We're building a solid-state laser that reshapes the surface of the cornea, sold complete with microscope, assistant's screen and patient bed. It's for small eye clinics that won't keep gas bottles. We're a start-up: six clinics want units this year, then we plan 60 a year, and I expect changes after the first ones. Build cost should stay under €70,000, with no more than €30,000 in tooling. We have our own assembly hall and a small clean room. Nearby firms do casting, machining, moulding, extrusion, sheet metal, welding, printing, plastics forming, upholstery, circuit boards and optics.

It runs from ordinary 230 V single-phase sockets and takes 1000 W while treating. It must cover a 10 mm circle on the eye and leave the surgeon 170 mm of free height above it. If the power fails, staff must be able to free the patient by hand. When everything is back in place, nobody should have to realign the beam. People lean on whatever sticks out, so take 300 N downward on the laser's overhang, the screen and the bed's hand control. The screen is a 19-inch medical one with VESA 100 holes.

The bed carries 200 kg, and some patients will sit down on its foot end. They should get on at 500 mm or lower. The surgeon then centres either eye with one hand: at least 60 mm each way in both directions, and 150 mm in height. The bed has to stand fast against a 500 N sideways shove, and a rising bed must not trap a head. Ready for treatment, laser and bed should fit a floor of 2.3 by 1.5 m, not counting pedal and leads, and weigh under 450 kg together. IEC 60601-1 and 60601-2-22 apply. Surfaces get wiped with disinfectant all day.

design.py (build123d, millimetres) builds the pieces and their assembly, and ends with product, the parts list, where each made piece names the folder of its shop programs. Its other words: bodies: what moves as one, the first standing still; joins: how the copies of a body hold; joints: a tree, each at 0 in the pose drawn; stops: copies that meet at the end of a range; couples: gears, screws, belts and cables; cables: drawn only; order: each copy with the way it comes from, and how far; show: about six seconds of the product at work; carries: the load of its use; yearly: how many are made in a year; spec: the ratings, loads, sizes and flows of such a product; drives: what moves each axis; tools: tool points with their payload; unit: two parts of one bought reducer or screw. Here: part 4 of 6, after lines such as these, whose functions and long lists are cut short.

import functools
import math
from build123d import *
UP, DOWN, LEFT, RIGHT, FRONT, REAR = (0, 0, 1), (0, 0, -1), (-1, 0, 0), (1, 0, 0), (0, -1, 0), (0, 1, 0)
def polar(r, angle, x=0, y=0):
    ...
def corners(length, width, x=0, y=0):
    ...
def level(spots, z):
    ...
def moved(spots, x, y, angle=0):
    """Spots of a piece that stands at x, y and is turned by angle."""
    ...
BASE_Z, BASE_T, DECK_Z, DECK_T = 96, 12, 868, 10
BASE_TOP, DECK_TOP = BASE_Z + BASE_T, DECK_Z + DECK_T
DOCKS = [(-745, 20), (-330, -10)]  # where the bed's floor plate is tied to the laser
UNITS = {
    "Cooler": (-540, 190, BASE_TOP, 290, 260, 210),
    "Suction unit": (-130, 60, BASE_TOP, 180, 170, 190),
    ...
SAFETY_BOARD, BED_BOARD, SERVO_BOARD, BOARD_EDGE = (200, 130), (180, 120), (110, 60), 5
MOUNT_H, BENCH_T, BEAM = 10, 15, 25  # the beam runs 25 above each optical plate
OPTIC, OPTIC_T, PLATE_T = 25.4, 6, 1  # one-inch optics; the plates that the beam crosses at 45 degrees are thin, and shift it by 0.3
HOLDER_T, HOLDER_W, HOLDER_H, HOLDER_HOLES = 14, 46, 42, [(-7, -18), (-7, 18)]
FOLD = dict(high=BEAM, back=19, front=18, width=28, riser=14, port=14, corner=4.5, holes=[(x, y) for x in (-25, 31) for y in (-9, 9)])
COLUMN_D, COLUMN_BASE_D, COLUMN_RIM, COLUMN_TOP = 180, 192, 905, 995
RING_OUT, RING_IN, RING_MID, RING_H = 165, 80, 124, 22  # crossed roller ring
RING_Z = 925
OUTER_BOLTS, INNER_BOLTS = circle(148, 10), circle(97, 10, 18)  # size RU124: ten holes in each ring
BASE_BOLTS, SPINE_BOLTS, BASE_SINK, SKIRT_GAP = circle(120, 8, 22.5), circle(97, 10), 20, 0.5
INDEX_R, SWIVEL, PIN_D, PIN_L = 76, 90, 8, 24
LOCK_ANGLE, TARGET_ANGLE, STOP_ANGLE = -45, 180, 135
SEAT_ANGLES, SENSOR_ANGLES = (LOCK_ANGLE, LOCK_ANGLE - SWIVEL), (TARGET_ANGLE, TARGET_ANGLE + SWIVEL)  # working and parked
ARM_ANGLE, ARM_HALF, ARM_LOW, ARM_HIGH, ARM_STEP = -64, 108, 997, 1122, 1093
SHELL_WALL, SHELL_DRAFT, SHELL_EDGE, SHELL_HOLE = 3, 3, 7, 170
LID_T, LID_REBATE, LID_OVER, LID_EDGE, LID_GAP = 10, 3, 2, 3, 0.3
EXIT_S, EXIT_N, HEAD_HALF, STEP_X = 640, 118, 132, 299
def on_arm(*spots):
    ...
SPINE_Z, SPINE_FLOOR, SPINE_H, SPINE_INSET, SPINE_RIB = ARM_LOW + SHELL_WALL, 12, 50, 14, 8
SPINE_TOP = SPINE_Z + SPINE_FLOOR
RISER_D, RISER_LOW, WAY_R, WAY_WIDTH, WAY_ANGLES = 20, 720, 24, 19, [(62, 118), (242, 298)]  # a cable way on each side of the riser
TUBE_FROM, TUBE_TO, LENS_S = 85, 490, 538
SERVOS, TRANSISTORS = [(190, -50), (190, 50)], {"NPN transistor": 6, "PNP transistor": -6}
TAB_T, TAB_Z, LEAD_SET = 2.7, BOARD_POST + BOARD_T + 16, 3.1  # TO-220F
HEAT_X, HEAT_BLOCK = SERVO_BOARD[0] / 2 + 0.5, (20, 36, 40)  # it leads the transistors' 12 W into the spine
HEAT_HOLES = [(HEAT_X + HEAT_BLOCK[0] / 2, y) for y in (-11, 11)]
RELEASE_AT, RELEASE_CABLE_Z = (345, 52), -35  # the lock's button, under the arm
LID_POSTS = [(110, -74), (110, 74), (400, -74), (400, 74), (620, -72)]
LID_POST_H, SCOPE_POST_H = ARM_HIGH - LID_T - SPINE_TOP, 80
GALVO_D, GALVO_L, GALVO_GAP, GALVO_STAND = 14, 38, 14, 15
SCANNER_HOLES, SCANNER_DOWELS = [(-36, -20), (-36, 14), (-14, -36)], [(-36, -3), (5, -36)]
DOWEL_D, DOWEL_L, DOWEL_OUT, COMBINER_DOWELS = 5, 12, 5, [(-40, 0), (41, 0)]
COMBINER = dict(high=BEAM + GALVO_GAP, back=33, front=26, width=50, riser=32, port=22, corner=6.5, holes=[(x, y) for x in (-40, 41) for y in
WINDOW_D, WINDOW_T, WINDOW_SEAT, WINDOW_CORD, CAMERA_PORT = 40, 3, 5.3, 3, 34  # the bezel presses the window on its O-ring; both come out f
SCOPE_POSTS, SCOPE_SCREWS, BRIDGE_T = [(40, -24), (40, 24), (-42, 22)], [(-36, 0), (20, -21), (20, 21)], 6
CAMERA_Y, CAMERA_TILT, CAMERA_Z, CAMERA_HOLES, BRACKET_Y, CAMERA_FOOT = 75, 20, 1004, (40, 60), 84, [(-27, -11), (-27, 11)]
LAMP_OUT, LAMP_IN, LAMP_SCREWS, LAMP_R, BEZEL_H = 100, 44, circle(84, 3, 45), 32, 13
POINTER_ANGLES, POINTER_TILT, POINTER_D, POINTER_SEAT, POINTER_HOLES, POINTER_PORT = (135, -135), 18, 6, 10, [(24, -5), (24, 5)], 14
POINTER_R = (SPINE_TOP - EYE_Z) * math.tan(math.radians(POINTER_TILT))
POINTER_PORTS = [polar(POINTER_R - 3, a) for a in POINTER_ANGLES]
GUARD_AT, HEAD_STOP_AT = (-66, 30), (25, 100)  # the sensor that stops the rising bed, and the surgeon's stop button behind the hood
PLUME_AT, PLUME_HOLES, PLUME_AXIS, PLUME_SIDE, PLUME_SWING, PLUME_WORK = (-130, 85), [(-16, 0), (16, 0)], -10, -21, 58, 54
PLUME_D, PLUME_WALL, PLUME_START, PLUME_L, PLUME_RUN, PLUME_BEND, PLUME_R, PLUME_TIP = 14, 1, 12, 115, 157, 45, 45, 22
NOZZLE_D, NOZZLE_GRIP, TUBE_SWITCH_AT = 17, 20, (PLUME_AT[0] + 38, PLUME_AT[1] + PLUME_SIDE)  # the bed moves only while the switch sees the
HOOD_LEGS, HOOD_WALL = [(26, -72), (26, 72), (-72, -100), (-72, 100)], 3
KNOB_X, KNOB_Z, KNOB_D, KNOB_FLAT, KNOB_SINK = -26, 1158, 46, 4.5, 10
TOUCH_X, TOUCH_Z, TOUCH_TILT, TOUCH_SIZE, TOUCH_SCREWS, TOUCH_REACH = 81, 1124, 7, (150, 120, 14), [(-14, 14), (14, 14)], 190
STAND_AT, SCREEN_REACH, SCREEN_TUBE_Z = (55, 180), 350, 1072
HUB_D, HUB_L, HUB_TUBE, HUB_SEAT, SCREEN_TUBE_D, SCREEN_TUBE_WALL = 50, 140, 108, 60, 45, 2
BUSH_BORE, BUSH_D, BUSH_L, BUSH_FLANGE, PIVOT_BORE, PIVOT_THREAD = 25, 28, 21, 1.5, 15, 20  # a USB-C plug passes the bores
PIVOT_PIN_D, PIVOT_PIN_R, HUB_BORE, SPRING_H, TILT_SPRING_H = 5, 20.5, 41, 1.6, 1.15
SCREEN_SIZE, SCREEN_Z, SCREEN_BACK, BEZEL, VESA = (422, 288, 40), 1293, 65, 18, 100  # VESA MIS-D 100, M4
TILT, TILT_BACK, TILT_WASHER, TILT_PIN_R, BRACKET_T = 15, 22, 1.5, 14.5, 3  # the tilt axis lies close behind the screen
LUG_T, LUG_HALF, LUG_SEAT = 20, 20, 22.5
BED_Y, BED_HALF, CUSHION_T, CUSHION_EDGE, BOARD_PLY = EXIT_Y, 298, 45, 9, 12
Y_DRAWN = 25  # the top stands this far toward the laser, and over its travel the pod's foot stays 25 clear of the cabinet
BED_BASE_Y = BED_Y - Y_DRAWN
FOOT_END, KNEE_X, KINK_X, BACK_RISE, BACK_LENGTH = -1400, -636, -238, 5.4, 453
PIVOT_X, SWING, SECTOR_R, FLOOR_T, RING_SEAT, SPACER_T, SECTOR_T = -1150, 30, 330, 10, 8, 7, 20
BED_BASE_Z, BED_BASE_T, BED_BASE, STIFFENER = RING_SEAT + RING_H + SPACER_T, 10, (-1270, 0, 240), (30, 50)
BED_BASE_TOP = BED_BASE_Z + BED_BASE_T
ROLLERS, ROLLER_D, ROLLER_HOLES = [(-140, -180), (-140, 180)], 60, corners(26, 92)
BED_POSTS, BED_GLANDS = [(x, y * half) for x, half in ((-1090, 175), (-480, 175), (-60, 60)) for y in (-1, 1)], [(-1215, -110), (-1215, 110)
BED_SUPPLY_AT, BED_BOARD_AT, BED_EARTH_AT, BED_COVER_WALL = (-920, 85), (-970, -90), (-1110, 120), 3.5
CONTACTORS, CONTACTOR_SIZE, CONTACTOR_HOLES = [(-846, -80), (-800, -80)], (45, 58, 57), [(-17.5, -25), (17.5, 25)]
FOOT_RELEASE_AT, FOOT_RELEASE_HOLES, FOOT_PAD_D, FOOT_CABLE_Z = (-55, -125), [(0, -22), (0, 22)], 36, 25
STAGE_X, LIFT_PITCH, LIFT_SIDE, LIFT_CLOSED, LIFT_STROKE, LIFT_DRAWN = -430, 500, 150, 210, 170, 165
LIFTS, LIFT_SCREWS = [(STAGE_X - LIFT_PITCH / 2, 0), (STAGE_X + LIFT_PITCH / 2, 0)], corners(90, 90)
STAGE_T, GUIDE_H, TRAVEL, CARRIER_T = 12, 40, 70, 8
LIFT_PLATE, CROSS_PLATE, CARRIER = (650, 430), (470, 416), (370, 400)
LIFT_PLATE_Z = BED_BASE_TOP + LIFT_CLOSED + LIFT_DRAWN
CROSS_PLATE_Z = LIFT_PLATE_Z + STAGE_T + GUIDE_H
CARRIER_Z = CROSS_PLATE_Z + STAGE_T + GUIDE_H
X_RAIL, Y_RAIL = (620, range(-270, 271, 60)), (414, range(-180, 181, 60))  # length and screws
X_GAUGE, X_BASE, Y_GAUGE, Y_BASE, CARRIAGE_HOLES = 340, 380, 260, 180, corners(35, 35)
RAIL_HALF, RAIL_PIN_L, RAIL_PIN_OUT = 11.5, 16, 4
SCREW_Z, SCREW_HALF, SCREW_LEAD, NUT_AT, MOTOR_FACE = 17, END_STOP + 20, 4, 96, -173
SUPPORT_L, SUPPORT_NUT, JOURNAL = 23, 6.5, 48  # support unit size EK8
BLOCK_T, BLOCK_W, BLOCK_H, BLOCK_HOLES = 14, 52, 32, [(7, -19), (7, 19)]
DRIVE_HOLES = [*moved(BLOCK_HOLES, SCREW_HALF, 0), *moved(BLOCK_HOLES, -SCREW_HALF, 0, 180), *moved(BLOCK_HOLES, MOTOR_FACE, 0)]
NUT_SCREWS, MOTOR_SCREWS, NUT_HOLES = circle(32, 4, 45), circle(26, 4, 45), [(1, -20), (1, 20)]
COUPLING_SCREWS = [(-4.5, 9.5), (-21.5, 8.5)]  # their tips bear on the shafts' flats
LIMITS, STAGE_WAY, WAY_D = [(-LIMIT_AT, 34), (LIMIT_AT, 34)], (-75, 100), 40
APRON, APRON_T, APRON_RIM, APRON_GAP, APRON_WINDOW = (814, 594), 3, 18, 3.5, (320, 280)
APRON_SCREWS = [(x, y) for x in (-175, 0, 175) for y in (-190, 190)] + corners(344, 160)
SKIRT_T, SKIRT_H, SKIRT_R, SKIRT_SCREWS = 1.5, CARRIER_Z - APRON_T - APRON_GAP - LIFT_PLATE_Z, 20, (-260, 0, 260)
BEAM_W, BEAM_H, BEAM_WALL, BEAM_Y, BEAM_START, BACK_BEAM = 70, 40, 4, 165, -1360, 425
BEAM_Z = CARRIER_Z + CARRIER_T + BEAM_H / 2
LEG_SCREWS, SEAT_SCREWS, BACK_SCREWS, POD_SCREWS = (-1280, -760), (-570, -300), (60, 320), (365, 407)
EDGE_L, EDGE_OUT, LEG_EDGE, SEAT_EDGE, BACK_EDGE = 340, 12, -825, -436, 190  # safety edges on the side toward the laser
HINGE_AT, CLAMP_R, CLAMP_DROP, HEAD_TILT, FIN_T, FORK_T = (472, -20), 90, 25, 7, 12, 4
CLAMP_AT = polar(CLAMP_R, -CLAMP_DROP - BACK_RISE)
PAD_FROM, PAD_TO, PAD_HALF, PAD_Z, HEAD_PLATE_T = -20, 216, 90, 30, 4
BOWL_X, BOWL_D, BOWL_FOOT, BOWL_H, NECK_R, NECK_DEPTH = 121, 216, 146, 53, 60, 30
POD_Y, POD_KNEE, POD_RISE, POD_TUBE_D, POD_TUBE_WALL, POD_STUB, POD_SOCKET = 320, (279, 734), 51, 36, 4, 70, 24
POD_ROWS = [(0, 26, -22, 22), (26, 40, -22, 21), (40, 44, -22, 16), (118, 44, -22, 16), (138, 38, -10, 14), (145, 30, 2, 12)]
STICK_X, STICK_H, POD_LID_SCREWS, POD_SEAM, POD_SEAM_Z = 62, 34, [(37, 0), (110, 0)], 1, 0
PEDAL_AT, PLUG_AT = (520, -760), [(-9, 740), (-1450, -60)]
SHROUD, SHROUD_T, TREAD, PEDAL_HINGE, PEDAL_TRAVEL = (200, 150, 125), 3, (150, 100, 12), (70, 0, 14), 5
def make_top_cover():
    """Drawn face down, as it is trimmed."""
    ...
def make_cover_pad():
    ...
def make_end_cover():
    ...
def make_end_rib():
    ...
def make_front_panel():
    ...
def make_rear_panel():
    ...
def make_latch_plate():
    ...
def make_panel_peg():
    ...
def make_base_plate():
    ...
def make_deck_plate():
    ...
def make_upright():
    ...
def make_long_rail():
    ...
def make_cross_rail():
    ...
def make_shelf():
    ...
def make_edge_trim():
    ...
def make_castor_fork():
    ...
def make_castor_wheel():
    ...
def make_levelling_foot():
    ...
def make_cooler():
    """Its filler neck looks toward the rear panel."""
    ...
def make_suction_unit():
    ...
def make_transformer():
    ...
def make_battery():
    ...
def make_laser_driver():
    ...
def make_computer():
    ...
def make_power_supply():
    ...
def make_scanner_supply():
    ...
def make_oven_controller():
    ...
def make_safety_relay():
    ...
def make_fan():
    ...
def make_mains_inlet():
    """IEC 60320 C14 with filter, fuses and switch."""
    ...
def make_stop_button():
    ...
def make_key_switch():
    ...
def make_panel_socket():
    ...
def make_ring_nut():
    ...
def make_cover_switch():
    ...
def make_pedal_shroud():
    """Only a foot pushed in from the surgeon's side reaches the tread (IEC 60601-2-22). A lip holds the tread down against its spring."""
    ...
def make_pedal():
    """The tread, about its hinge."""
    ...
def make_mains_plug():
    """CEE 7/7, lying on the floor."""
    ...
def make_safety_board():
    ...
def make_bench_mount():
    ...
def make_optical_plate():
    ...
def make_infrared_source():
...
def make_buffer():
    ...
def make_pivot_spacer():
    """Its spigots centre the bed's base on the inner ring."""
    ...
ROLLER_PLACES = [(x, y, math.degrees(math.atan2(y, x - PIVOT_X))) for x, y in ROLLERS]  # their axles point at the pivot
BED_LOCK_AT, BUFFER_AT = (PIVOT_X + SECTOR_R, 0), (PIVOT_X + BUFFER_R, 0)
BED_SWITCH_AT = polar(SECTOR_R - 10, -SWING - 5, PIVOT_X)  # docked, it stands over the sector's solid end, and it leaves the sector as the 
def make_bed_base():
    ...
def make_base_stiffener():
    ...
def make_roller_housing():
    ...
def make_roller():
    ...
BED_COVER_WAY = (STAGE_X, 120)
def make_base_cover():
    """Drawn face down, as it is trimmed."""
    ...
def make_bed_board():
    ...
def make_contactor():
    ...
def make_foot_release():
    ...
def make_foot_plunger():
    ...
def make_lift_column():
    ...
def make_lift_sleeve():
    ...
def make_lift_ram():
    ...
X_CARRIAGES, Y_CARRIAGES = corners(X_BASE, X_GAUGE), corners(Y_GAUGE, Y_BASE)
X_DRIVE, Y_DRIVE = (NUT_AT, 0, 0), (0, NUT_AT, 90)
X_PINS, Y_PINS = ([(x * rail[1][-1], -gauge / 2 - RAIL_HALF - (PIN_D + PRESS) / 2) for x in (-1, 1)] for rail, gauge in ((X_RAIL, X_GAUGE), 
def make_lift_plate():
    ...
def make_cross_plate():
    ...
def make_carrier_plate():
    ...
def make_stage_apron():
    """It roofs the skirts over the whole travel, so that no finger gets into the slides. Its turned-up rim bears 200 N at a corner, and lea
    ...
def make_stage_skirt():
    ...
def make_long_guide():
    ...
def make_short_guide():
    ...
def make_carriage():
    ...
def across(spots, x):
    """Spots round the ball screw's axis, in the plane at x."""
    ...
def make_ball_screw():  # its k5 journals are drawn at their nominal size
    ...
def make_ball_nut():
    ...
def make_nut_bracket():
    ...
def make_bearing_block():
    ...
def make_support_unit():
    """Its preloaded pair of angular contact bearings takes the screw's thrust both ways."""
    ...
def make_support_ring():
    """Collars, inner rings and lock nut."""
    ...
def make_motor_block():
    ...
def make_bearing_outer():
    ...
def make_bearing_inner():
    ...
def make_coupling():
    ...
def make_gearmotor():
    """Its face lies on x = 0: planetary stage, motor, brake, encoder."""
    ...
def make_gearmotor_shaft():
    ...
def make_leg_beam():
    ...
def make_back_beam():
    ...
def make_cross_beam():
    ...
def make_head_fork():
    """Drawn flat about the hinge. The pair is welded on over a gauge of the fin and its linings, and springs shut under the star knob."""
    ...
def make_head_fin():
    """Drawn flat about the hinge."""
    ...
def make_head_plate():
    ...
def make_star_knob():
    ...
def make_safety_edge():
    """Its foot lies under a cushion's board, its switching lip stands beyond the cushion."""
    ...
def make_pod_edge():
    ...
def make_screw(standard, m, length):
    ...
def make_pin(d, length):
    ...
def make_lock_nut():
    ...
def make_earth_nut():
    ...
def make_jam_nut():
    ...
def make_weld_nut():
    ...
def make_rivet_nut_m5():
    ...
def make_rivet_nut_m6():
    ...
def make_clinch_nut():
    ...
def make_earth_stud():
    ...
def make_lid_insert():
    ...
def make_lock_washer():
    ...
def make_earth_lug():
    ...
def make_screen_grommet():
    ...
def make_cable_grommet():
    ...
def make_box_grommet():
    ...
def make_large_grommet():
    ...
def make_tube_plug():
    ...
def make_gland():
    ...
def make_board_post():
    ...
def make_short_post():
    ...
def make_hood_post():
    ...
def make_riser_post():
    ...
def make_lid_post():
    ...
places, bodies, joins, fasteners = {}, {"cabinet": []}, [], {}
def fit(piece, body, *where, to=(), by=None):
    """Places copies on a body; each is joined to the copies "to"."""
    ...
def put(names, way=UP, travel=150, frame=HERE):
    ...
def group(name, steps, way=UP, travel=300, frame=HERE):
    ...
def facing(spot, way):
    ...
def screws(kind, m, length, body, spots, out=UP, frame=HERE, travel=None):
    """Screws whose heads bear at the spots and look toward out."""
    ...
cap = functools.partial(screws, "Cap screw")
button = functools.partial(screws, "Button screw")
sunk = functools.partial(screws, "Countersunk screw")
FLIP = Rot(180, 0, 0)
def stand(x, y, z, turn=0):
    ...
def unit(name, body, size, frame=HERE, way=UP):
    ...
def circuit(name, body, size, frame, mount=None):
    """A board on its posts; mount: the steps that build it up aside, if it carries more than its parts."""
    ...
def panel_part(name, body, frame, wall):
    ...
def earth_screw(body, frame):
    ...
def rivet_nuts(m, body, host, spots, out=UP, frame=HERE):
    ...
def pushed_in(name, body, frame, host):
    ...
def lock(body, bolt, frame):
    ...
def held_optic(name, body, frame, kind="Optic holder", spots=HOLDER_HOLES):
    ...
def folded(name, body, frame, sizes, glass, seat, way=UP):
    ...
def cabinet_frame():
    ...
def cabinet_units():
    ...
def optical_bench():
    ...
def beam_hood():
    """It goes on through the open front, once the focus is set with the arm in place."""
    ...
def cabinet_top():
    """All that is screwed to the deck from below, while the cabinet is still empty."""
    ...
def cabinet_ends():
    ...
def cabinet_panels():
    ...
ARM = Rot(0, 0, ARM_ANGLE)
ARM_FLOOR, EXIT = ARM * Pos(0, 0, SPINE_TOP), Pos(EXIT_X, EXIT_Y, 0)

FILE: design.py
def column():
    body, seat = "cabinet", RING_Z + RING_H
    sleeve = fit("Column sleeve", body, ARM * Pos(0, 0, COLUMN_RIM))
    steps = [{"put": fit("Column base", body, ARM * Pos(0, 0, DECK_TOP))}, put(fit("Outer ring", body, ARM * Pos(0, 0, RING_Z)) + fit("Inner ring", "arm", ARM * Pos(0, 0, RING_Z))),
             put(fit("Spindle", "arm", ARM * Pos(0, 0, seat))), cap(5, 50, "arm", level(INNER_BOLTS, seat + 35), UP, ARM), put(sleeve),
             put(fit("Lock seat", body, *(ARM * Pos(*polar(INDEX_R, a), COLUMN_TOP) for a in SEAT_ANGLES), to=sleeve, by="press"), UP, 20),
             pushed_in("Sensor target", body, ARM * Pos(*polar(INDEX_R, TARGET_ANGLE), COLUMN_TOP), sleeve),
             cap(5, 60, body, level(OUTER_BOLTS, DECK_TOP + BASE_SINK), DOWN, ARM)]
    return [*group("column", steps, UP, 60), cap(8, 25, body, level(BASE_BOLTS, DECK_Z), DOWN, ARM)]


SCANNER = ARM_FLOOR * Pos(EXIT_S, 0, 0)
GALVOS = [SCANNER * Location(Plane((0, 0, BEAM), x_dir=(1, 0, 1), z_dir=REAR)), SCANNER * Location(Plane((0, 0, BEAM + GALVO_GAP), x_dir=(0, 1, 1), z_dir=RIGHT))]
ARM_LOCK, RELEASE = ARM_FLOOR * Pos(*ARM_LOCK_AT), ARM * Pos(*RELEASE_AT, ARM_LOW) * FLIP
PLUME = EXIT * Pos(*PLUME_AT, ARM_LOW)
PLUME_TUBE = PLUME * Pos(PLUME_START, PLUME_SIDE, PLUME_AXIS)
POINTER_MOUNTS = [EXIT * stand(*polar(POINTER_R, a), SPINE_TOP, a) for a in POINTER_ANGLES]
POINTERS = [at * Location(POINTER_AXIS.offset(POINTER_SEAT)) for at in POINTER_MOUNTS]


def servo_board(frame):
    def amplifier(card):
        return [*(put(fit(name, "arm", frame * Pos(0, y), to=card, by="solder"), UP, 30) for name, y in TRANSISTORS.items()), put(fit("Heat block", "arm", frame), RIGHT, 20, frame),
                cap(3, 10, "arm", [(HEAT_X - TAB_T, y, TAB_Z) for y in TRANSISTORS.values()], LEFT, frame)]

    return [*circuit("Servo board", "arm", SERVO_BOARD, frame, amplifier), cap(4, 50, "arm", level(HEAT_HOLES, HEAT_BLOCK[2]), UP, frame)]


def arm_underside():
    body, under = "arm", EXIT * Pos(0, 0, ARM_LOW) * FLIP
    shell, bezel = fit("Arm shell", body, Pos(0, 0, ARM_LOW)), fit("Lamp bezel", body, under)
    steps = [put(shell, DOWN, 400), put(fit("Camera window", body, *(EXIT * Pos(0, k * CAMERA_Y, ARM_LOW) for k in CAMERAS), to=shell, by="glue"), DOWN, 10),
             put(fit("Release housing", body, RELEASE) + fit("Release button", "arm release", RELEASE), DOWN, 50), put(fit("Ring nut", body, RELEASE * Pos(0, 0, -SHELL_WALL - SPINE_FLOOR - 4)), UP, 40),
             put(fit("Window seal", body, EXIT * Pos(0, 0, SPINE_Z + (WINDOW_T + WINDOW_SEAT) / 2)), DOWN, 20), put(fit("Exit window", body, EXIT * Pos(0, 0, SPINE_Z)), DOWN, 20),
             put(fit("Lamp board", body, under), DOWN, 30), put(bezel, DOWN, 30), cap(3, 25, body, level(LAMP_SCREWS, BEZEL_H), UP, under),
             put(fit("Lamp lens", body, *(under * Pos(*p) for p in LAMPS[::2]), to=bezel, by="glue"), DOWN, 15)]
    socket = fit("Swivel socket", "plume tube", PLUME)
    tube = fit("Plume tube", "plume tube", PLUME_TUBE, to=socket, by="press")
    return steps + [put(fit("Pointer window", body, *(EXIT * Pos(*p, ARM_LOW) for p in POINTER_PORTS), to=shell, by="glue"), DOWN, 10),
                    put(fit("Swivel elbow", body, PLUME) + socket, DOWN, 50), cap(3, 16, body, level(PLUME_HOLES, -3), DOWN, PLUME),
                    put(tube, RIGHT, 16), put(fit("Plume nozzle", "plume tube", PLUME_TUBE, to=tube, by="press"), RIGHT, NOZZLE_GRIP + 2)]


def arm_inside():
    body = "arm"
    spine = fit("Spine", body, Pos(0, 0, SPINE_Z))
    tip = ARM_FLOOR * Pos(*polar(INDEX_R, STOP_ANGLE), -PIN_L)
    pin = fit("Stop pin", body, tip, to=spine, by="press")
    steps = [{"put": spine}, put(pin, UP, 70), put(fit("Arm buffer", body, tip, to=pin, by="glue"), DOWN, 20),
             put(fit("Dowel pin", body, *(ARM_FLOOR * Pos(*p, DOWEL_OUT - DOWEL_L) for p in ARM_DOWELS), to=spine, by="press"), UP, 60),
             put(fit("Riser tube", body, Pos(0, 0, RISER_LOW) * Rot(0, -90, 0), to=spine, by="glue"), DOWN, 20), *lock(body, "arm bolt", ARM_LOCK),
             put(fit("Position switch", body, *(ARM_FLOOR * stand(*polar(INDEX_R, a), 0, a + 90) for a in SENSOR_ANGLES)), UP, 70),
             put(fit("Head guard", body, EXIT * Pos(*GUARD_AT, SPINE_TOP)) + fit("Tube switch", body, EXIT * Pos(*TUBE_SWITCH_AT, SPINE_TOP)), UP, 70),
             *folded("Fold mount", body, ARM_FLOOR, FOLD, "Mirror", facing((0, 0, BEAM), (1, 0, -1)), (-1, 0, 1))]
    ends = [ARM_FLOOR * stand(s, 0, 0, turn) for s, turn in ARM_HOLDERS]
    tube = fit("Beam tube", body, ARM_FLOOR * Pos(TUBE_FROM - OPTIC_T + 0.5, 0, BEAM))
    steps += group("beam tube", [{"put": tube}, *(put(fit("Optic holder", body, end, to=tube, by="glue"), LEFT, 20, end) for end in ends[:2])], UP, 80)
    steps += [cap(4, 50, body, level(HOLDER_HOLES, HOLDER_H), UP, end) for end in ends[:2]] + held_optic("Focusing lens", body, ends[2])
    clamps = fit("Scanner block", body, SCANNER)
    scanner = [{"put": clamps}, *(put(fit("Galvanometer", body, at, to=clamps, by="clamp") + fit("Scan mirror", f"mirror {k + 1}", at), DOWN, 45, at) for k, at in enumerate(GALVOS)),
               cap(3, 20, body, [(-GALVO_STAND - 7, 14, BEAM + GALVO_GAP + 12)], REAR, SCANNER), cap(3, 20, body, [(14, -GALVO_STAND - 7, BEAM + 12)], RIGHT, SCANNER)]
    steps += [*group("scanner", scanner, UP, 80), cap(4, 16, body, level(SCANNER_HOLES, 6), UP, SCANNER),
              *folded("Combiner block", body, SCANNER * stand(0, EXIT_N, 0, -90), COMBINER, "Combiner", Location(Plane((0, 0, COMBINER["high"]), x_dir=(1, 0, 1), z_dir=(-1, 0, 1))))]
    for at in SERVOS:
        steps += servo_board(ARM_FLOOR * Pos(*at))
    for at, seat in zip(POINTER_MOUNTS, POINTERS):
        mount = fit("Pointer mount", body, at)
        steps += [put(mount, UP, 90), cap(3, 10, body, level(POINTER_HOLES, 3), UP, at), put(fit("Height pointer", body, seat, to=mount, by="glue"), UP, 20, seat)]
    for k, lean in CAMERAS.items():
        foot = EXIT * Pos(0, k * BRACKET_Y, SPINE_TOP)
        steps += [*group(f"camera {k}", [{"put": fit("Camera bracket", body, foot)}, put(fit("Tracker camera", body, foot * lean), RIGHT, 40), cap(3, 6, body, [(-16.5, 0, z) for z in CAMERA_HOLES], LEFT, foot * lean)], UP, 90),
                  cap(4, 12, body, level(CAMERA_FOOT, 2), UP, foot)]
    return [*group("arm", steps + arm_underside(), UP, 320), cap(8, 25, body, level(SPINE_BOLTS, 0), UP, ARM_FLOOR)]


def arm_outside():
    body, posts = "arm", at_exit(*on_arm(*SCOPE_POSTS))
    scope = [{"put": fit("Microscope bridge", body, EXIT * Pos(0, 0, SCOPE_Z - BRIDGE_T))}, put(fit("Microscope", body, EXIT), UP, 30), cap(4, 12, body, level(SCOPE_SCREWS, SCOPE_Z - BRIDGE_T), DOWN, EXIT)]
    steps = [put(fit("Short post", body, *(Pos(*p, SPINE_TOP) for p in posts))), *group("microscope", scope, UP, 60), cap(4, 16, body, level(posts, SCOPE_Z))]
    touch = EXIT * Location(TOUCH)
    hood = [{"put": fit("Microscope hood", body, EXIT)}, put(fit("Touch panel", body, touch), UP, 20, touch), cap(4, 10, body, level(TOUCH_SCREWS, -4), DOWN, touch, TOUCH_REACH),
            *panel_part("Stop button", body, EXIT * Pos(*HEAD_STOP_AT, ARM_STEP), ARM_STEP - ARM_LOW - NOTCH_H)]
    sheet, seats = fit("Arm lid", body, Pos(0, 0, ARM_HIGH - LID_T)), [Pos(*p, ARM_HIGH - LID_T) * FLIP for p in on_arm(*LID_POSTS)]
    lid = [{"put": sheet}, put(fit("Lid insert", body, *seats, to=sheet, by="press"), DOWN, 10), put(fit("Lid post", body, *seats), DOWN, 10)]
    steps += [*group("hood", hood, UP, 260), screws("Tapping screw", 4.2, 25, body, level(at_exit(*HOOD_LEGS), ARM_LOW), DOWN), *group("lid", lid, UP, 260), button(4, 25, body, level(on_arm(*LID_POSTS), ARM_LOW), DOWN)]
    for way in (FRONT, REAR):
        socket = EXIT * Location(Plane((KNOB_X, 52 * way[1], KNOB_Z), x_dir=RIGHT, z_dir=way))
        knob = fit("Zoom knob", body, socket)
        steps += [put(knob, way, 50), cap(4, 45, body, [(0, 0, 36 - KNOB_SINK)], UP, socket), pushed_in("Knob cap", body, socket * Pos(0, 0, 36), knob)]
    return steps + [put(fit("Binocular base", body, EXIT), UP, 40), put(fit("Binocular tube", body, EXIT), UP, 40), screws("Set screw", 4, 20, body, [(x, 42, z) for x, z in (BASE_SEAT, TUBE_SEAT)], REAR, EXIT),
                    put(fit("Eyepiece", body, *(EXIT * facing(p, EYE_WAY) for p in EYES)), EYE_WAY, 20), screws("Set screw", 3, 4, body, EYE_SCREWS, EYE_DOWN, EXIT)]


POST_AT = (STAND_AT[0] - SCREEN_REACH, STAND_AT[1])
TILT_AXIS = Pos(POST_AT[0], POST_AT[1] - SCREEN_BACK + TILT_BACK, SCREEN_Z)
HUBS = [stand(*STAND_AT, SCREEN_TUBE_Z - HUB_TUBE, 180), Pos(*POST_AT, SCREEN_TUBE_Z + HUB_TUBE) * FLIP]


def friction_pack(body, hub):
    z = HUB_SEAT + BUSH_FLANGE
    return [put(fit(name, body, hub * Pos(0, 0, z + rise)), UP, 90, hub) for name, rise in (("Thrust washer", 0), ("Disc spring", 2), ("Pivot nut", 2 + SPRING_H))]


def screen_arm():
    tube = fit("Screen tube", "screen arm", Pos(*POST_AT, SCREEN_TUBE_Z))
    hubs = fit("Pivot hub", "screen arm", *HUBS, to=tube, by="weld")
    link = [{"put": tube}, put(hubs[:1], RIGHT, 30), put(hubs[1:], LEFT, 30)]
    for name, hub in zip(hubs, HUBS):
        link += [put(fit("Pivot bush", "screen arm", hub, to=[name], by="press"), DOWN, 30, hub), put(fit("Pivot bush", "screen arm", hub * Pos(0, 0, HUB_SEAT) * FLIP, to=[name], by="press"), UP, 110, hub)]
    steps = [*group("screen arm", link, UP, 100), *friction_pack("cabinet", HUBS[0])]
    neck = HUBS[1] * Pos(0, 0, -BUSH_FLANGE)
    head = fit("Swivel head", "screen post", neck)
    lug = fit("Tilt lug", "screen post", TILT_AXIS * Location(Plane.YZ.offset(-LUG_T / 2)), to=head, by="weld")
    cheek = LUG_T / 2 + TILT_WASHER
    tilt = [{"put": head}, put(lug, FRONT, 20), put(fit("Pivot pin", "screen post", neck * Pos(PIVOT_PIN_R, 0, -10), to=head, by="press"), DOWN, 100),
            pushed_in("Screen grommet", "screen post", Pos(*POST_AT, SCREEN_Z + LUG_HALF), head), put(fit("Tilt pin", "screen post", TILT_AXIS * facing((-14, 0, TILT_PIN_R), RIGHT), to=lug, by="press"), RIGHT, 50)]
    for way in (RIGHT, LEFT):
        tilt += [put(fit("Friction washer", "screen post", TILT_AXIS * facing((way[0] * LUG_T / 2, 0, 0), way)), way, 20),
                 put(fit("Tilt bracket", "screen", TILT_AXIS * Pos(way[0] * cheek, -TILT_BACK, 0) * Rot(0, 90 - 90 * way[0], 0)), way, 20)]
    back, stack = TILT_AXIS * Location(Plane((0, -TILT_BACK, 0), x_dir=RIGHT, z_dir=FRONT)), TILT_AXIS * facing((cheek + BRACKET_T, 0, 0), RIGHT)
    springs = (stack, stack * Pos(0, 0, 2 * TILT_SPRING_H) * FLIP, stack * Pos(0, 0, 2 * TILT_SPRING_H))
    tilt += [cap(8, 45, "screen", [(-cheek - BRACKET_T, 0, 0)], LEFT, TILT_AXIS), *(put(fit("Tilt spring", "screen", at), RIGHT, 20) for at in springs),
             put(fit("Lock nut", "screen", stack * Pos(0, 0, len(springs) * TILT_SPRING_H)), RIGHT, 20),
             put(fit("Screen", "screen", back) + fit("Screen glass", "screen", back), FRONT, 30), cap(4, 10, "screen", level(corners(VESA, VESA), -BRACKET_T), DOWN, back)]
    steps += [*group("screen", tilt, UP, 100), *friction_pack("screen post", HUBS[1])]
    return steps + [put(fit("Hub cap", "screen arm", hub * Pos(0, 0, HUB_L), to=[name], by="press"), UP, 20, hub) for name, hub in zip(hubs, HUBS)]


BED, COUCH = Pos(0, BED_BASE_Y, 0), Pos(0, BED_Y, 0)  # the middle lines of base and top
PIVOT, STAGE, SLED = BED * Pos(PIVOT_X, 0, 0), BED * Pos(STAGE_X, 0, 0), COUCH * Pos(STAGE_X, 0, 0)
BACK = COUCH * Pos(KINK_X, 0, BEAM_Z) * Rot(0, -BACK_RISE, 0)
FORK = BACK * Pos(HINGE_AT[0], 0, HINGE_AT[1])
HEADREST = Pos(FORK.position)
POD = COUCH * Pos(POD_KNEE[0] + POD_STUB - POD_SOCKET, POD_Y, POD_KNEE[1])
STICK = POD * Pos(STICK_X, 0, POD_ROWS[2][3])
DRIVES = {"x": STAGE * Pos(0, 0, LIFT_PLATE_Z + STAGE_T) * stand(*X_DRIVE[:2], 0, X_DRIVE[2]), "y": STAGE * Pos(0, 0, CROSS_PLATE_Z + STAGE_T) * stand(*Y_DRIVE[:2], 0, Y_DRIVE[2])}
BED_LOCK, FOOT_RELEASE = BED * Pos(*BED_LOCK_AT, BED_BASE_TOP), BED * Pos(*FOOT_RELEASE_AT, BED_BASE_TOP)


def bed_floor():
    plate = fit("Floor plate", "cabinet", PIVOT)
    sector = fit("Index sector", "cabinet", PIVOT * Pos(0, 0, FLOOR_T), to=plate, by="weld")
    steps = [{"put": plate}, put(fit("Dock post", "cabinet", *(Pos(*p, FLOOR_T) for p in DOCKS), to=plate, by="weld"), UP, 20), put(sector, UP, 20),
             *(pushed_in("Lock seat", "cabinet", PIVOT * Pos(*polar(SECTOR_R, a), FLOOR_T + SECTOR_T), sector) for a in (0, -SWING)),
             put(fit("Outer ring", "cabinet", PIVOT * Pos(0, 0, RING_SEAT)) + fit("Inner ring", "bed base", PIVOT * Pos(0, 0, RING_SEAT)), UP, 40), cap(5, 30, "cabinet", level(OUTER_BOLTS, RING_SEAT + RING_H), UP, PIVOT)]
    return [*group("floor plate", steps, -Vector(STRAPS[0][1]).normalized(), 250), cap(10, 25, "cabinet", level(DOCKS, BASE_TOP))]


def bed_base():
    body, top = "bed base", BED * Pos(0, 0, BED_BASE_TOP)
    plate = fit("Bed base", body, BED * Pos(0, 0, BED_BASE_Z))
    post = fit("Buffer post", body, BED * Pos(*BUFFER_AT, BED_BASE_Z), to=plate, by="weld")
    steps = [{"put": plate}, put(fit("Base stiffener", body, *(top * Pos(0, y, STIFFENER[1] / 2) for y in (-215, 215)), to=plate, by="weld"), UP, 20),
             put(post, DOWN, 20), put(fit("Buffer", body, BED * Pos(*BUFFER_AT, FLOOR_T + 3), to=post, by="glue"), DOWN, 30)]
    for k, (x, y, turn) in enumerate(ROLLER_PLACES):
        at = BED * stand(x, y, 0, turn)
        steps += [put(fit("Roller housing", body, at) + fit("Roller", f"roller {k + 1}", at * Pos(0, 0, ROLLER_D / 2)), UP, 60), cap(6, 16, body, level(ROLLER_HOLES, BED_BASE_TOP + 6), UP, at)]
    for k, at in enumerate(LIFTS):
        steps += [put(fit("Lift column", body, top * Pos(*at)) + fit("Lift sleeve", f"lift sleeve {k + 1}", top * Pos(*at, LIFT_DRAWN / 2)) + fit("Lift ram", "bed lift", top * Pos(*at, LIFT_DRAWN)), UP, 30),
                  cap(8, 25, body, level(moved(LIFT_SCREWS, *at), -BED_BASE_T), DOWN, top)]
    steps += [*lock(body, "bed bolt", BED_LOCK), put(fit("Position switch", body, top * Pos(*BED_SWITCH_AT)), UP, 30),
              put(fit("Foot release", body, FOOT_RELEASE) + fit("Foot plunger", "bed release", FOOT_RELEASE), UP, 30), cap(5, 12, body, level(FOOT_RELEASE_HOLES, 4), UP, FOOT_RELEASE),
              *unit("Power supply", body, (*BED_SUPPLY_AT, 0, *UNITS["Power supply"][3:]), top),
              *circuit("Bed board", body, BED_BOARD, top * Pos(*BED_BOARD_AT)), *earth_screw(body, top * Pos(*BED_EARTH_AT)),
              put(fit("Contactor", body, *(top * Pos(*p) for p in CONTACTORS)), UP, 30), cap(4, 12, body, level([p for at in CONTACTORS for p in moved(CONTACTOR_HOLES, *at)], 4), UP, top),
              put(fit("Gland", body, *(top * Pos(*p) for p in BED_GLANDS)), UP, 20), put(fit("Short post", body, *(top * Pos(*p) for p in BED_POSTS)), UP, 20)]
    lid = SCOPE_POST_H + BED_COVER_WALL
    return [put(fit("Pivot spacer", body, PIVOT * Pos(0, 0, RING_SEAT + RING_H)), UP, 20), *group("bed base", steps, UP, 60), cap(5, 30, body, level(INNER_BOLTS, BED_BASE_TOP), UP, PIVOT),
            put(fit("Base cover", body, top * Pos(0, 0, lid) * FLIP), UP, 420), button(4, 12, body, level(BED_POSTS, lid), UP, top),
            pushed_in("Large grommet", body, top * Pos(*BED_COVER_WAY, lid), ["Base cover-1"])]


def screw_drive(axis, fixed, moving, drawn=0):
    """Gearmotor, coupling, and ball screw between its support unit and a bearing; the nut's bracket goes to the plate above."""
    frame, rotor = DRIVES[axis], f"{axis} screw"
    line, slid = frame * Pos(0, 0, SCREW_Z), frame * Pos(drawn, 0, 0)
    screw = fit("Ball screw", rotor, line)
    steps = [{"put": screw + fit("Ball nut", moving, slid * Pos(0, 0, SCREW_Z))}, put(fit("Nut bracket", moving, slid), RIGHT, 125, frame), cap(4, 16, moving, across(NUT_SCREWS, -15.5), LEFT, slid)]
    far, near = frame * Pos(SCREW_HALF, 0, 0), frame * Rot(0, 0, 180) * Pos(SCREW_HALF, 0, 0)
    seat = facing((0, 0, SCREW_Z), RIGHT)
    steps += [put(fit("Bearing outer", fixed, far * seat) + fit("Bearing inner", rotor, far * seat, to=screw, by="press"), RIGHT, 40, far), put(fit("Bearing block", fixed, far), RIGHT, 40, far),
              put(fit("Support unit", fixed, near) + fit("Support ring", rotor, near * seat), RIGHT, 60, near)]
    hub, face = line * Pos(12 - SCREW_HALF - JOURNAL, 0, 0), Pos(MOTOR_FACE, 0, 0)
    motor = [{"put": fit("Motor block", fixed, frame * face)}, put(fit("Gearmotor", fixed, line * face) + fit("Gearmotor shaft", rotor, line * face), LEFT, 40, frame),
             cap(3, 20, fixed, across(MOTOR_SCREWS, MOTOR_FACE + BLOCK_T), RIGHT, frame)]
    steps += [put(fit("Coupling", rotor, hub), LEFT, 20, frame), *group(f"{axis} motor", motor, LEFT, 30, frame), screws("Set screw", 3, 6, rotor, [(x, 0, z) for x, z in COUPLING_SCREWS], UP, hub)]
    return [*group(f"{axis} drive", steps, UP, 60), button(5, 40, fixed, level(DRIVE_HOLES, BLOCK_H), UP, frame),
            put(fit("Proximity switch", fixed, *(frame * Pos(*p) for p in LIMITS)), UP, 60), cap(3, 16, fixed, level(LIMITS, 8), UP, frame)]


def guides(name, fixed, moving, frame, gauge, base, screws_at, pins, host, drawn=0):
    steps = [put(fit("Rail pin", fixed, *(frame * Pos(*p, RAIL_PIN_OUT - RAIL_PIN_L) for p in pins), to=[host], by="press"), UP, 20)]
    for y in (-gauge / 2, gauge / 2):
        steps += [put(fit(name, fixed, frame * Pos(0, y)), UP, 60), cap(6, 25, fixed, [(x, y, 13) for x in screws_at], UP, frame),
                  *(put(fit("Carriage", moving, frame * Pos(way[0] * base / 2 + drawn, y)), way, 190, frame) for way in (LEFT, RIGHT))]
    return steps


def slide_screws(body, carriages, drive, z, length, frame, host):
    return [cap(6, length, body, level([p for at in carriages for p in moved(CARRIAGE_HOLES, *at)], z), UP, frame), cap(5, length, body, level(moved(NUT_HOLES, *drive), z), UP, frame),
            pushed_in("Large grommet", body, frame * Pos(*STAGE_WAY, z), host)]


def bed_stage():
    lift, cross = LIFT_PLATE_Z + STAGE_T, CROSS_PLATE_Z + STAGE_T
    steps = [put(fit("Lift plate", "bed lift", STAGE * Pos(0, 0, LIFT_PLATE_Z))), cap(8, 25, "bed lift", level([p for at in LIFTS for p in moved(LIFT_SCREWS, *at)], lift), UP, BED),
             pushed_in("Large grommet", "bed lift", STAGE * Pos(0, STAGE_WAY[1], lift), ["Lift plate-1"]),
             *guides("Long guide", "bed lift", "bed slide", STAGE * Pos(0, 0, lift), X_GAUGE, X_BASE, X_RAIL[1], X_PINS, "Lift plate-1"), *screw_drive("x", "bed lift", "bed slide"),
             put(fit("Cross plate", "bed slide", STAGE * Pos(0, 0, CROSS_PLATE_Z))), *slide_screws("bed slide", X_CARRIAGES, X_DRIVE, cross, 20, STAGE, ["Cross plate-1"]),
             *guides("Short guide", "bed slide", "bed top", STAGE * stand(0, 0, cross, 90), Y_GAUGE, Y_BASE, Y_RAIL[1], Y_PINS, "Cross plate-1", Y_DRAWN), *screw_drive("y", "bed slide", "bed top", Y_DRAWN)]
    for turn in (0, 180):
        side = STAGE * stand(0, 0, LIFT_PLATE_Z, turn)
        steps += [put(fit("Stage skirt", "bed lift", side), UP, 120), button(4, 10, "bed lift", [(x, -LIFT_PLATE[1] / 2 - SKIRT_T, STAGE_T / 2) for x in SKIRT_SCREWS], FRONT, side)]
    return steps


def bed_top():
    body, sides, flat = "bed top", (-BEAM_Y, BEAM_Y), Rot(90, 0, 0)
    plate = fit("Carrier plate", body, SLED * Pos(0, 0, CARRIER_Z))
    legs = fit("Leg beam", body, *(COUCH * Pos(0, y, BEAM_Z) for y in sides), to=plate, by="weld")
    backs = [fit("Back beam", body, BACK * Pos(0, y, 0), to=[leg], by="weld")[0] for y, leg in zip(sides, legs)]
    ties = fit("Cross beam", body, *(COUCH * stand(x, 0, BEAM_Z, 90) for x in (BEAM_START + BEAM_W / 2, -860)), to=legs, by="weld")
    last = fit("Cross beam", body, BACK * stand(BACK_BEAM - BEAM_W / 2, 0, 0, 90), to=backs, by="weld")
    inner = FIN_T / 2 + TILT_WASHER
    out = inner + FORK_T
    forks = fit("Head fork", body, *(FORK * Pos(0, y, 0) * flat for y in (-inner, out)), to=last, by="weld")
    weldment = [{"put": plate}, put(legs, UP, 20), put(backs, RIGHT, 20), put(ties + last, UP, 50), put(forks, RIGHT, 20),
                put(fit("Weld nut", body, FORK * facing((CLAMP_AT[0], out, CLAMP_AT[1]), REAR), to=forks[1:], by="weld"), REAR, 20),
                *(put(fit("Friction washer", body, *(FORK * facing((x, way[1] * FIN_T / 2, z), way) for x, z in ((0, 0), CLAMP_AT)), to=[fork], by="glue"), UP, 40) for way, fork in zip((FRONT, REAR), forks)),
                put(fit("Stage apron", body, SLED * Pos(0, 0, CARRIER_Z - APRON_T)), DOWN, 30), button(4, 10, body, level(APRON_SCREWS, CARRIER_Z - APRON_T), DOWN, SLED)]
    steps = [*group("top frame", weldment, UP, 60), *slide_screws(body, Y_CARRIAGES, Y_DRIVE, CARRIER_Z + CARRIER_T, 16, SLED, plate),
             rivet_nuts(6, body, backs[1], [(x, BEAM_Y, -BEAM_H / 2) for x in POD_SCREWS], DOWN, BACK)]
    for y, leg, back in zip(sides, legs, backs):
        steps += [rivet_nuts(5, body, leg, [(x, y, BEAM_Z + BEAM_H / 2) for x in LEG_SCREWS + SEAT_SCREWS], UP, COUCH), rivet_nuts(5, body, back, [(x, y, BEAM_H / 2) for x in BACK_SCREWS], UP, BACK)]
        steps += [pushed_in("Tube plug", body, frame * Location(Plane((x, y, 0), x_dir=REAR, z_dir=way)), [beam]) for frame, x, way, beam in ((COUCH * Pos(0, 0, BEAM_Z), BEAM_START, LEFT, leg), (BACK, BACK_BEAM, RIGHT, back))]
    foot = fit("Pod foot", body, BACK * Pos(0, 0, -BEAM_H / 2 - 8))
    riser = fit("Pod riser", body, BACK * Pos(POD_FOOT_X, POD_Y, -BEAM_H / 2) * Rot(0, -POD_SLOPE, 0), to=foot, by="weld")
    crank = [{"put": foot}, put(riser, UP, 20), put(fit("Pod stub", body, COUCH * Pos(POD_KNEE[0], POD_Y, POD_KNEE[1]), to=riser, by="weld"), RIGHT, 20)]
    low = POD_ROWS[2][2]
    pod = [{"put": fit("Pod", body, POD)}, put(fit("Joystick base", body, STICK) + fit("Joystick", "joystick", STICK), UP, 40), put(fit("Ring nut", body, STICK * Pos(0, 0, -7)), DOWN, 40),
           put(fit("Pod lid", body, POD * Pos(0, 0, low - 1.5)), DOWN, 10), screws("Tapping screw", 2.9, 9.5, body, level(POD_LID_SCREWS, low - 1.5), DOWN, POD)]
    steps += [*group("pod arm", crank, DOWN, 40), pushed_in("Cable grommet", body, BACK * Pos(POD_FOOT_X, POD_Y, -BEAM_H / 2 - 8) * FLIP, foot), cap(6, 20, body, [(x, BEAM_Y, -BEAM_H / 2 - 8) for x in POD_SCREWS], DOWN, BACK),
              put(fit("Pod edge", body, BACK * Pos(POD_FOOT_X, POD_FOOT_END, -BEAM_H / 2 - 8), to=foot, by="glue"), REAR, 20),
              *group("pod", pod, RIGHT, 40), button(4, 8, body, [(POD_SOCKET / 2, 0, low)], DOWN, POD)]
    fin = fit("Head fin", "headrest", HEADREST * Pos(0, FIN_T / 2, 0) * flat)
    rest = fit("Head plate", "headrest", HEADREST * Pos(0, 0, PAD_Z), to=fin, by="weld")
    steps += [*group("head plate", [{"put": fin}, put(rest, UP, 20)], UP, 80), cap(8, 35, body, [(0, -out, 0)], FRONT, FORK), put(fit("Star knob", body, FORK * facing((CLAMP_AT[0], -out, CLAMP_AT[1]), FRONT)), FRONT, 40),
              put(fit("Lock nut", body, FORK * facing((0, out, 0), REAR)), REAR, 20)]
    for name, frame, spots, edge in (("Leg", COUCH * Pos(0, 0, BEAM_Z), LEG_SCREWS, LEG_EDGE), ("Seat", COUCH * Pos(0, 0, BEAM_Z), SEAT_SCREWS, SEAT_EDGE), ("Back", BACK, BACK_SCREWS, BACK_EDGE)):
        frame = frame * Pos(0, 0, BEAM_H / 2)
        ply = fit(f"{name} board", body, frame)
        under = fit(f"{name} liner", body, frame, to=ply, by="rests")  # the pad's recess sits over the board; it lifts off for cleaning and bares the screws
        foam = fit(f"{name} cushion", body, frame, to=under, by="glue")
        covered = [{"put": foam}, put(under, DOWN, 30, frame), put(fit(f"{name} cover", body, frame, to=foam + under, by="glue"), UP, 80, frame)]
        steps += [put(ply, UP, 60), sunk(5, 25, body, [(x, y, BOARD_PLY) for x in spots for y in sides], UP, frame),
                  put(fit("Safety edge", body, frame * Pos(edge, BED_HALF, 0), to=ply, by="glue"), REAR, 50), *group(f"{name.lower()} pad", covered, UP, 80, frame)]
    pad = fit("Head pad", "headrest", HEADREST * Pos(0, 0, PAD_Z), to=rest, by="glue")
    return steps + [put(pad, UP, 80), put(fit("Head bowl", "headrest", HEADREST * Pos(BOWL_X, 0, PAD_Z + CUSHION_T), to=pad, by="glue"), UP, 40)]


TREAD_AT = Pos(*PEDAL_AT) * Pos(PEDAL_HINGE) * Rot(0, PEDAL_TRAVEL, 0)
order = [*cabinet_frame(), *bed_floor(), *cabinet_top(), *cabinet_units(), *optical_bench(), *cabinet_ends(), *arm_inside(), *arm_outside(), *beam_hood(), *screen_arm(), *cabinet_panels(),
         *bed_base(), *bed_stage(), *bed_top(),
         put(fit("Pedal shroud", "cabinet", Pos(*PEDAL_AT)) + fit("Pedal", "pedal", TREAD_AT), UP, 50), put(fit("Mains plug", "cabinet", *(Pos(*p) for p in PLUG_AT)), UP, 50)]


def copies(name, shape):
    return [place * shape for place in places[name]]


if __name__ == "__main__":
    assembly = Compound(children=[
        *copies("Base plate", make_base_plate()),  # Base plate
        *copies("Upright", make_upright()),  # Upright
        *copies("Long rail", make_long_rail()),  # Long rail
        *copies("Cross rail", make_cross_rail()),  # Cross rail
        *copies("Deck plate", make_deck_plate()),  # Deck plate
        *copies("Rivet nut M5", make_rivet_nut_m5()),  # Rivet nut M5

        *copies("Rivet nut M6", make_rivet_nut_m6()),  # Rivet nut M6
        *copies("Castor fork", make_castor_fork()),  # Castor fork
        *copies("Castor wheel", make_castor_wheel()),  # Castor wheel
        *copies("Levelling foot", make_levelling_foot()),  # Levelling foot
        *copies("Jam nut", make_jam_nut()),  # Jam nut
        *copies("Floor plate", make_floor_plate()),  # Floor plate
        *copies("Index sector", make_index_sector()),  # Index sector
        *copies("Dock post", make_dock_post()),  # Dock post
        *copies("Lock seat", make_lock_seat()),  # Lock seat
        *copies("Outer ring", make_outer_ring()),  # Outer ring
        *copies("Inner ring", make_inner_ring()),  # Inner ring
        *copies("Top cover", make_top_cover()),  # Top cover
        *copies("Screen stand", make_screen_stand()),  # Screen stand
        *copies("Cover pad", make_cover_pad()),  # Cover pad
        *copies("Stop button", make_stop_button()),  # Stop button
        *copies("Ring nut", make_ring_nut()),  # Ring nut
        *copies("Key switch", make_key_switch()),  # Key switch
        *copies("Column sleeve", make_column_sleeve()),  # Column sleeve
        *copies("Sensor target", make_sensor_target()),  # Sensor target
        *copies("Column base", make_column_base()),  # Column base
        *copies("Spindle", make_spindle()),  # Spindle
        *copies("Pivot pin", make_pin(PIVOT_PIN_D, 16)),  # Pivot pin
        *copies("Shelf", make_shelf()),  # Shelf
        *copies("Edge trim", make_edge_trim()),  # Edge trim
        *copies("Cooler", make_cooler()),  # Cooler
        *copies("Suction unit", make_suction_unit()),  # Suction unit
        *copies("Transformer", make_transformer()),  # Transformer
        *copies("Battery", make_battery()),  # Battery
        *copies("Laser driver", make_laser_driver()),  # Laser driver
        *copies("Computer", make_computer()),  # Computer
        *copies("Power supply", make_power_supply()),  # Power supply
        *copies("Scanner supply", make_scanner_supply()),  # Scanner supply
        *copies("Oven controller", make_oven_controller()),  # Oven controller
        *copies("Safety relay", make_safety_relay()),  # Safety relay
        *copies("Board post", make_board_post()),  # Board post
        *copies("Safety board", make_safety_board()),  # Safety board
        *copies("Cable grommet", make_cable_grommet()),  # Cable grommet
        *copies("Cover switch", make_cover_switch()),  # Cover switch
        *copies("Lock washer", make_lock_washer()),  # Lock washer
        *copies("Earth lug", make_earth_lug()),  # Earth lug
        *copies("Optical plate", make_optical_plate()),  # Optical plate
        *copies("Conversion box", make_conversion_box()),  # Conversion box
        *copies("Box grommet", make_box_grommet()),  # Box grommet
        *copies("Box window", make_box_window()),  # Box window
        *copies("Crystal oven", make_crystal_oven()),  # Crystal oven
        *copies("Separator", make_separator()),  # Separator
        *copies("Desiccant", make_desiccant()),  # Desiccant
        *copies("Box gasket", make_box_gasket()),  # Box gasket
        *copies("Box lid", make_box_lid()),  # Box lid
        *copies("Infrared source", make_infrared_source()),  # Infrared source
        *copies("Harmonic dump", make_harmonic_dump()),  # Harmonic dump
        *copies("Mirror mount", make_mirror_mount()),  # Mirror mount
        *copies("Mirror", make_mirror()),  # Mirror
        *copies("Optic holder", make_optic_holder()),  # Optic holder
        *copies("Polariser", make_polariser()),  # Polariser
        *copies("Beam dump", make_beam_dump()),  # Beam dump
        *copies("Beam sampler", make_beam_sampler()),  # Beam sampler
        *copies("Energy detector", make_energy_detector()),  # Energy detector
        *copies("Concave lens", make_concave_lens()),  # Concave lens
        *copies("Rotation cell", make_rotation_cell()),  # Rotation cell
        *copies("Rotation mount", make_rotation_mount()),  # Rotation mount
        *copies("Waveplate", make_waveplate()),  # Waveplate
        *copies("Lens mount", make_lens_mount()),  # Lens mount
        *copies("Collimating lens", make_collimating_lens()),  # Collimating lens
        *copies("Fold block", make_fold_block()),  # Fold block
        *copies("Light barrier", make_light_barrier()),  # Light barrier
        *copies("Proximity switch", make_proximity_switch()),  # Proximity switch
        *copies("Shutter solenoid", make_shutter_solenoid()),  # Shutter solenoid
        *copies("Shutter plunger", make_shutter_plunger()),  # Shutter plunger
        *copies("Shutter blade", make_shutter_blade()),  # Shutter blade
        *copies("Hood gasket", make_hood_gasket()),  # Hood gasket
        *copies("Hood post", make_hood_post()),  # Hood post
        *copies("Riser post", make_riser_post()),  # Riser post
        *copies("Beam hood", make_beam_hood()),  # Beam hood
        *copies("Riser hood", make_riser_hood()),  # Riser hood
        *copies("Mirror hood", make_mirror_hood()),  # Mirror hood
        *copies("Bench mount", make_bench_mount()),  # Bench mount
        *copies("End cover", make_end_cover()),  # End cover
        *copies("End rib", make_end_rib()),  # End rib
        *copies("Spine", make_spine()),  # Spine
        *copies("Stop pin", make_pin(PIN_D, PIN_L)),  # Stop pin
        *copies("Arm buffer", make_arm_buffer()),  # Arm buffer
        *copies("Dowel pin", make_pin(DOWEL_D, DOWEL_L)),  # Dowel pin
        *copies("Riser tube", make_riser_tube()),  # Riser tube
        *copies("Lock housing", make_lock_housing()),  # Lock housing
        *copies("Lock bolt", make_lock_bolt()),  # Lock bolt
        *copies("Position switch", make_position_switch()),  # Position switch
        *copies("Head guard", make_head_guard()),  # Head guard
        *copies("Tube switch", make_position_switch()),  # Tube switch
        *copies("Fold mount", make_fold_mount()),  # Fold mount
        *copies("Beam tube", make_beam_tube()),  # Beam tube
        *copies("Focusing lens", make_focusing_lens()),  # Focusing lens
        *copies("Scanner block", make_scanner_block()),  # Scanner block
        *copies("Galvanometer", make_galvanometer()),  # Galvanometer
        *copies("Scan mirror", make_scan_mirror()),  # Scan mirror
        *copies("Combiner block", make_combiner_block()),  # Combiner block
        *copies("Combiner", make_combiner()),  # Combiner
        *copies("Servo board", make_servo_board()),  # Servo board
        *copies("NPN transistor", make_transistor()),  # NPN transistor
        *copies("PNP transistor", make_transistor()),  # PNP transistor
        *copies("Heat block", make_heat_block()),  # Heat block
        *copies("Camera bracket", make_camera_bracket()),  # Camera bracket
        *copies("Tracker camera", make_tracker_camera()),  # Tracker camera
        *copies("Arm shell", make_arm_shell()),  # Arm shell
        *copies("Lamp bezel", make_lamp_bezel()),  # Lamp bezel
        *copies("Camera window", make_camera_window()),  # Camera window
        *copies("Release housing", make_release_housing()),  # Release housing
        *copies("Release button", make_release_button()),  # Release button
        *copies("Window seal", make_window_seal()),  # Window seal
        *copies("Exit window", make_exit_window()),  # Exit window
        *copies("Lamp board", make_lamp_board()),  # Lamp board
        *copies("Lamp lens", make_lamp_lens()),  # Lamp lens
        *copies("Pointer mount", make_pointer_mount()),  # Pointer mount
        *copies("Height pointer", make_height_pointer()),  # Height pointer
        *copies("Pointer window", make_pointer_window()),  # Pointer window
        *copies("Swivel socket", make_swivel_socket()),  # Swivel socket
        *copies("Swivel elbow", make_swivel_elbow()),  # Swivel elbow
        *copies("Plume tube", make_plume_tube()),  # Plume tube
        *copies("Plume nozzle", make_plume_nozzle()),  # Plume nozzle
        *copies("Microscope bridge", make_microscope_bridge()),  # Microscope bridge
        *copies("Microscope", make_microscope()),  # Microscope
        *copies("Short post", make_short_post()),  # Short post
        *copies("Microscope hood", make_microscope_hood()),  # Microscope hood
        *copies("Touch panel", make_touch_panel()),  # Touch panel
        *copies("Arm lid", make_arm_lid()),  # Arm lid
        *copies("Lid insert", make_lid_insert()),  # Lid insert
        *copies("Lid post", make_lid_post()),  # Lid post
        *copies("Zoom knob", make_zoom_knob()),  # Zoom knob
        *copies("Knob cap", make_knob_cap()),  # Knob cap
        *copies("Binocular base", make_binocular_base()),  # Binocular base
        *copies("Binocular tube", make_binocular_tube()),  # Binocular tube
        *copies("Eyepiece", make_eyepiece()),  # Eyepiece
        *copies("Screen tube", make_screen_tube()),  # Screen tube
        *copies("Pivot hub", make_pivot_hub()),  # Pivot hub
        *copies("Pivot bush", make_pivot_bush()),  # Pivot bush
        *copies("Thrust washer", make_thrust_washer()),  # Thrust washer
        *copies("Disc spring", make_disc_spring()),  # Disc spring
        *copies("Pivot nut", make_pivot_nut()),  # Pivot nut
        *copies("Swivel head", make_swivel_head()),  # Swivel head
        *copies("Tilt lug", make_tilt_lug()),  # Tilt lug
        *copies("Screen grommet", make_screen_grommet()),  # Screen grommet
        *copies("Tilt pin", make_pin(4, 28)),  # Tilt pin
        *copies("Friction washer", make_friction_washer()),  # Friction washer
        *copies("Tilt bracket", make_tilt_bracket()),  # Tilt bracket
        *copies("Tilt spring", make_tilt_spring()),  # Tilt spring
        *copies("Lock nut", make_lock_nut()),  # Lock nut
        *copies("Screen", make_screen()),  # Screen
        *copies("Screen glass", make_screen_glass()),  # Screen glass
        *copies("Hub cap", make_hub_cap()),  # Hub cap
        *copies("Rear panel", make_rear_panel()),  # Rear panel
        *copies("Panel peg", make_panel_peg()),  # Panel peg
        *copies("Earth stud", make_earth_stud()),  # Earth stud
        *copies("Earth nut", make_earth_nut()),  # Earth nut
        *copies("Clinch nut", make_clinch_nut()),  # Clinch nut
        *copies("Fan", make_fan()),  # Fan
        *copies("Mains inlet", make_mains_inlet()),  # Mains inlet
        *copies("Panel socket", make_panel_socket()),  # Panel socket
        *copies("Front panel", make_front_panel()),  # Front panel
        *copies("Latch plate", make_latch_plate()),  # Latch plate
        *copies("Bed base", make_bed_base()),  # Bed base
        *copies("Buffer post", make_buffer_post()),  # Buffer post
        *copies("Base stiffener", make_base_stiffener()),  # Base stiffener
        *copies("Buffer", make_buffer()),  # Buffer
        *copies("Roller housing", make_roller_housing()),  # Roller housing
        *copies("Roller", make_roller()),  # Roller
        *copies("Lift column", make_lift_column()),  # Lift column
        *copies("Lift sleeve", make_lift_sleeve()),  # Lift sleeve
        *copies("Lift ram", make_lift_ram()),  # Lift ram
        *copies("Foot release", make_foot_release()),  # Foot release
        *copies("Foot plunger", make_foot_plunger()),  # Foot plunger
        *copies("Bed board", make_bed_board()),  # Bed board
        *copies("Contactor", make_contactor()),  # Contactor
        *copies("Gland", make_gland()),  # Gland
        *copies("Pivot spacer", make_pivot_spacer()),  # Pivot spacer
        *copies("Base cover", make_base_cover()),  # Base cover
        *copies("Large grommet", make_large_grommet()),  # Large grommet
        *copies("Lift plate", make_lift_plate()),  # Lift plate
        *copies("Rail pin", make_pin(PIN_D, RAIL_PIN_L)),  # Rail pin
        *copies("Long guide", make_long_guide()),  # Long guide
        *copies("Carriage", make_carriage()),  # Carriage
        *copies("Ball screw", make_ball_screw()),  # Ball screw
        *copies("Ball nut", make_ball_nut()),  # Ball nut
        *copies("Nut bracket", make_nut_bracket()),  # Nut bracket
        *copies("Bearing outer", make_bearing_outer()),  # Bearing outer
        *copies("Bearing inner", make_bearing_inner()),  # Bearing inner
        *copies("Bearing block", make_bearing_block()),  # Bearing block
        *copies("Support unit", make_support_unit()),  # Support unit
        *copies("Support ring", make_support_ring()),  # Support ring
        *copies("Motor block", make_motor_block()),  # Motor block
        *copies("Gearmotor", make_gearmotor()),  # Gearmotor
        *copies("Gearmotor shaft", make_gearmotor_shaft()),  # Gearmotor shaft
        *copies("Coupling", make_coupling()),  # Coupling
        *copies("Cross plate", make_cross_plate()),  # Cross plate
        *copies("Short guide", make_short_guide()),  # Short guide
        *copies("Stage skirt", make_stage_skirt()),  # Stage skirt
        *copies("Carrier plate", make_carrier_plate()),  # Carrier plate
        *copies("Leg beam", make_leg_beam()),  # Leg beam
        *copies("Back beam", make_back_beam()),  # Back beam
        *copies("Cross beam", make_cross_beam()),  # Cross beam
        *copies("Head fork", make_head_fork()),  # Head fork
        *copies("Weld nut", make_weld_nut()),  # Weld nut
        *copies("Stage apron", make_stage_apron()),  # Stage apron
        *copies("Tube plug", make_tube_plug()),  # Tube plug
        *copies("Pod foot", make_pod_foot()),  # Pod foot
        *copies("Pod riser", make_pod_riser()),  # Pod riser
        *copies("Pod stub", make_pod_stub()),  # Pod stub
        *copies("Pod", make_pod()),  # Pod
        *copies("Joystick base", make_joystick_base()),  # Joystick base
        *copies("Joystick", make_joystick()),  # Joystick
        *copies("Pod lid", make_pod_lid()),  # Pod lid
        *copies("Pod edge", make_pod_edge()),  # Pod edge
        *copies("Head fin", make_head_fin()),  # Head fin
        *copies("Head plate", make_head_plate()),  # Head plate
        *copies("Star knob", make_star_knob()),  # Star knob
        *copies("Leg board", make_leg_board()),  # Leg board
        *copies("Leg cushion", make_leg_cushion()),  # Leg cushion
        *copies("Leg liner", make_leg_liner()),  # Leg liner
        *copies("Leg cover", make_leg_cover()),  # Leg cover
        *copies("Safety edge", make_safety_edge()),  # Safety edge
        *copies("Seat board", make_seat_board()),  # Seat board
        *copies("Seat cushion", make_seat_cushion()),  # Seat cushion
        *copies("Seat liner", make_seat_liner()),  # Seat liner
        *copies("Seat cover", make_seat_cover()),  # Seat cover
        *copies("Back board", make_back_board()),  # Back board
        *copies("Back cushion", make_back_cushion()),  # Back cushion
        *copies("Back liner", make_back_liner()),  # Back liner
        *copies("Back cover", make_back_cover()),  # Back cover
        *copies("Head pad", make_head_pad()),  # Head pad
        *copies("Head bowl", make_head_bowl()),  # Head bowl
        *copies("Pedal shroud", make_pedal_shroud()),  # Pedal shroud
        *copies("Pedal", make_pedal()),  # Pedal
        *copies("Mains plug", make_mains_plug()),  # Mains plug
        *copies("Countersunk screw M5x16", make_screw("ISO10642", 5, 16)),  # Countersunk screw M5x16
        *copies("Countersunk screw M5x25", make_screw("ISO10642", 5, 25)),  # Countersunk screw M5x25
        *copies("Set screw M3x4", make_screw("ISO4026", 3, 4)),  # Set screw M3x4
        *copies("Set screw M3x6", make_screw("ISO4026", 3, 6)),  # Set screw M3x6
        *copies("Set screw M4x20", make_screw("ISO4026", 4, 20)),  # Set screw M4x20
        *copies("Cap screw M3x6", make_screw("ISO4762", 3, 6)),  # Cap screw M3x6
        *copies("Cap screw M3x8", make_screw("ISO4762", 3, 8)),  # Cap screw M3x8
        *copies("Cap screw M3x10", make_screw("ISO4762", 3, 10)),  # Cap screw M3x10
        *copies("Cap screw M3x16", make_screw("ISO4762", 3, 16)),  # Cap screw M3x16
        *copies("Cap screw M3x20", make_screw("ISO4762", 3, 20)),  # Cap screw M3x20
        *copies("Cap screw M3x25", make_screw("ISO4762", 3, 25)),  # Cap screw M3x25
        *copies("Cap screw M4x8", make_screw("ISO4762", 4, 8)),  # Cap screw M4x8
        *copies("Cap screw M4x10", make_screw("ISO4762", 4, 10)),  # Cap screw M4x10
        *copies("Cap screw M4x12", make_screw("ISO4762", 4, 12)),  # Cap screw M4x12
        *copies("Cap screw M4x16", make_screw("ISO4762", 4, 16)),  # Cap screw M4x16
        *copies("Cap screw M4x45", make_screw("ISO4762", 4, 45)),  # Cap screw M4x45
        *copies("Cap screw M4x50", make_screw("ISO4762", 4, 50)),  # Cap screw M4x50
        *copies("Cap screw M5x10", make_screw("ISO4762", 5, 10)),  # Cap screw M5x10
        *copies("Cap screw M5x12", make_screw("ISO4762", 5, 12)),  # Cap screw M5x12
        *copies("Cap screw M5x16", make_screw("ISO4762", 5, 16)),  # Cap screw M5x16
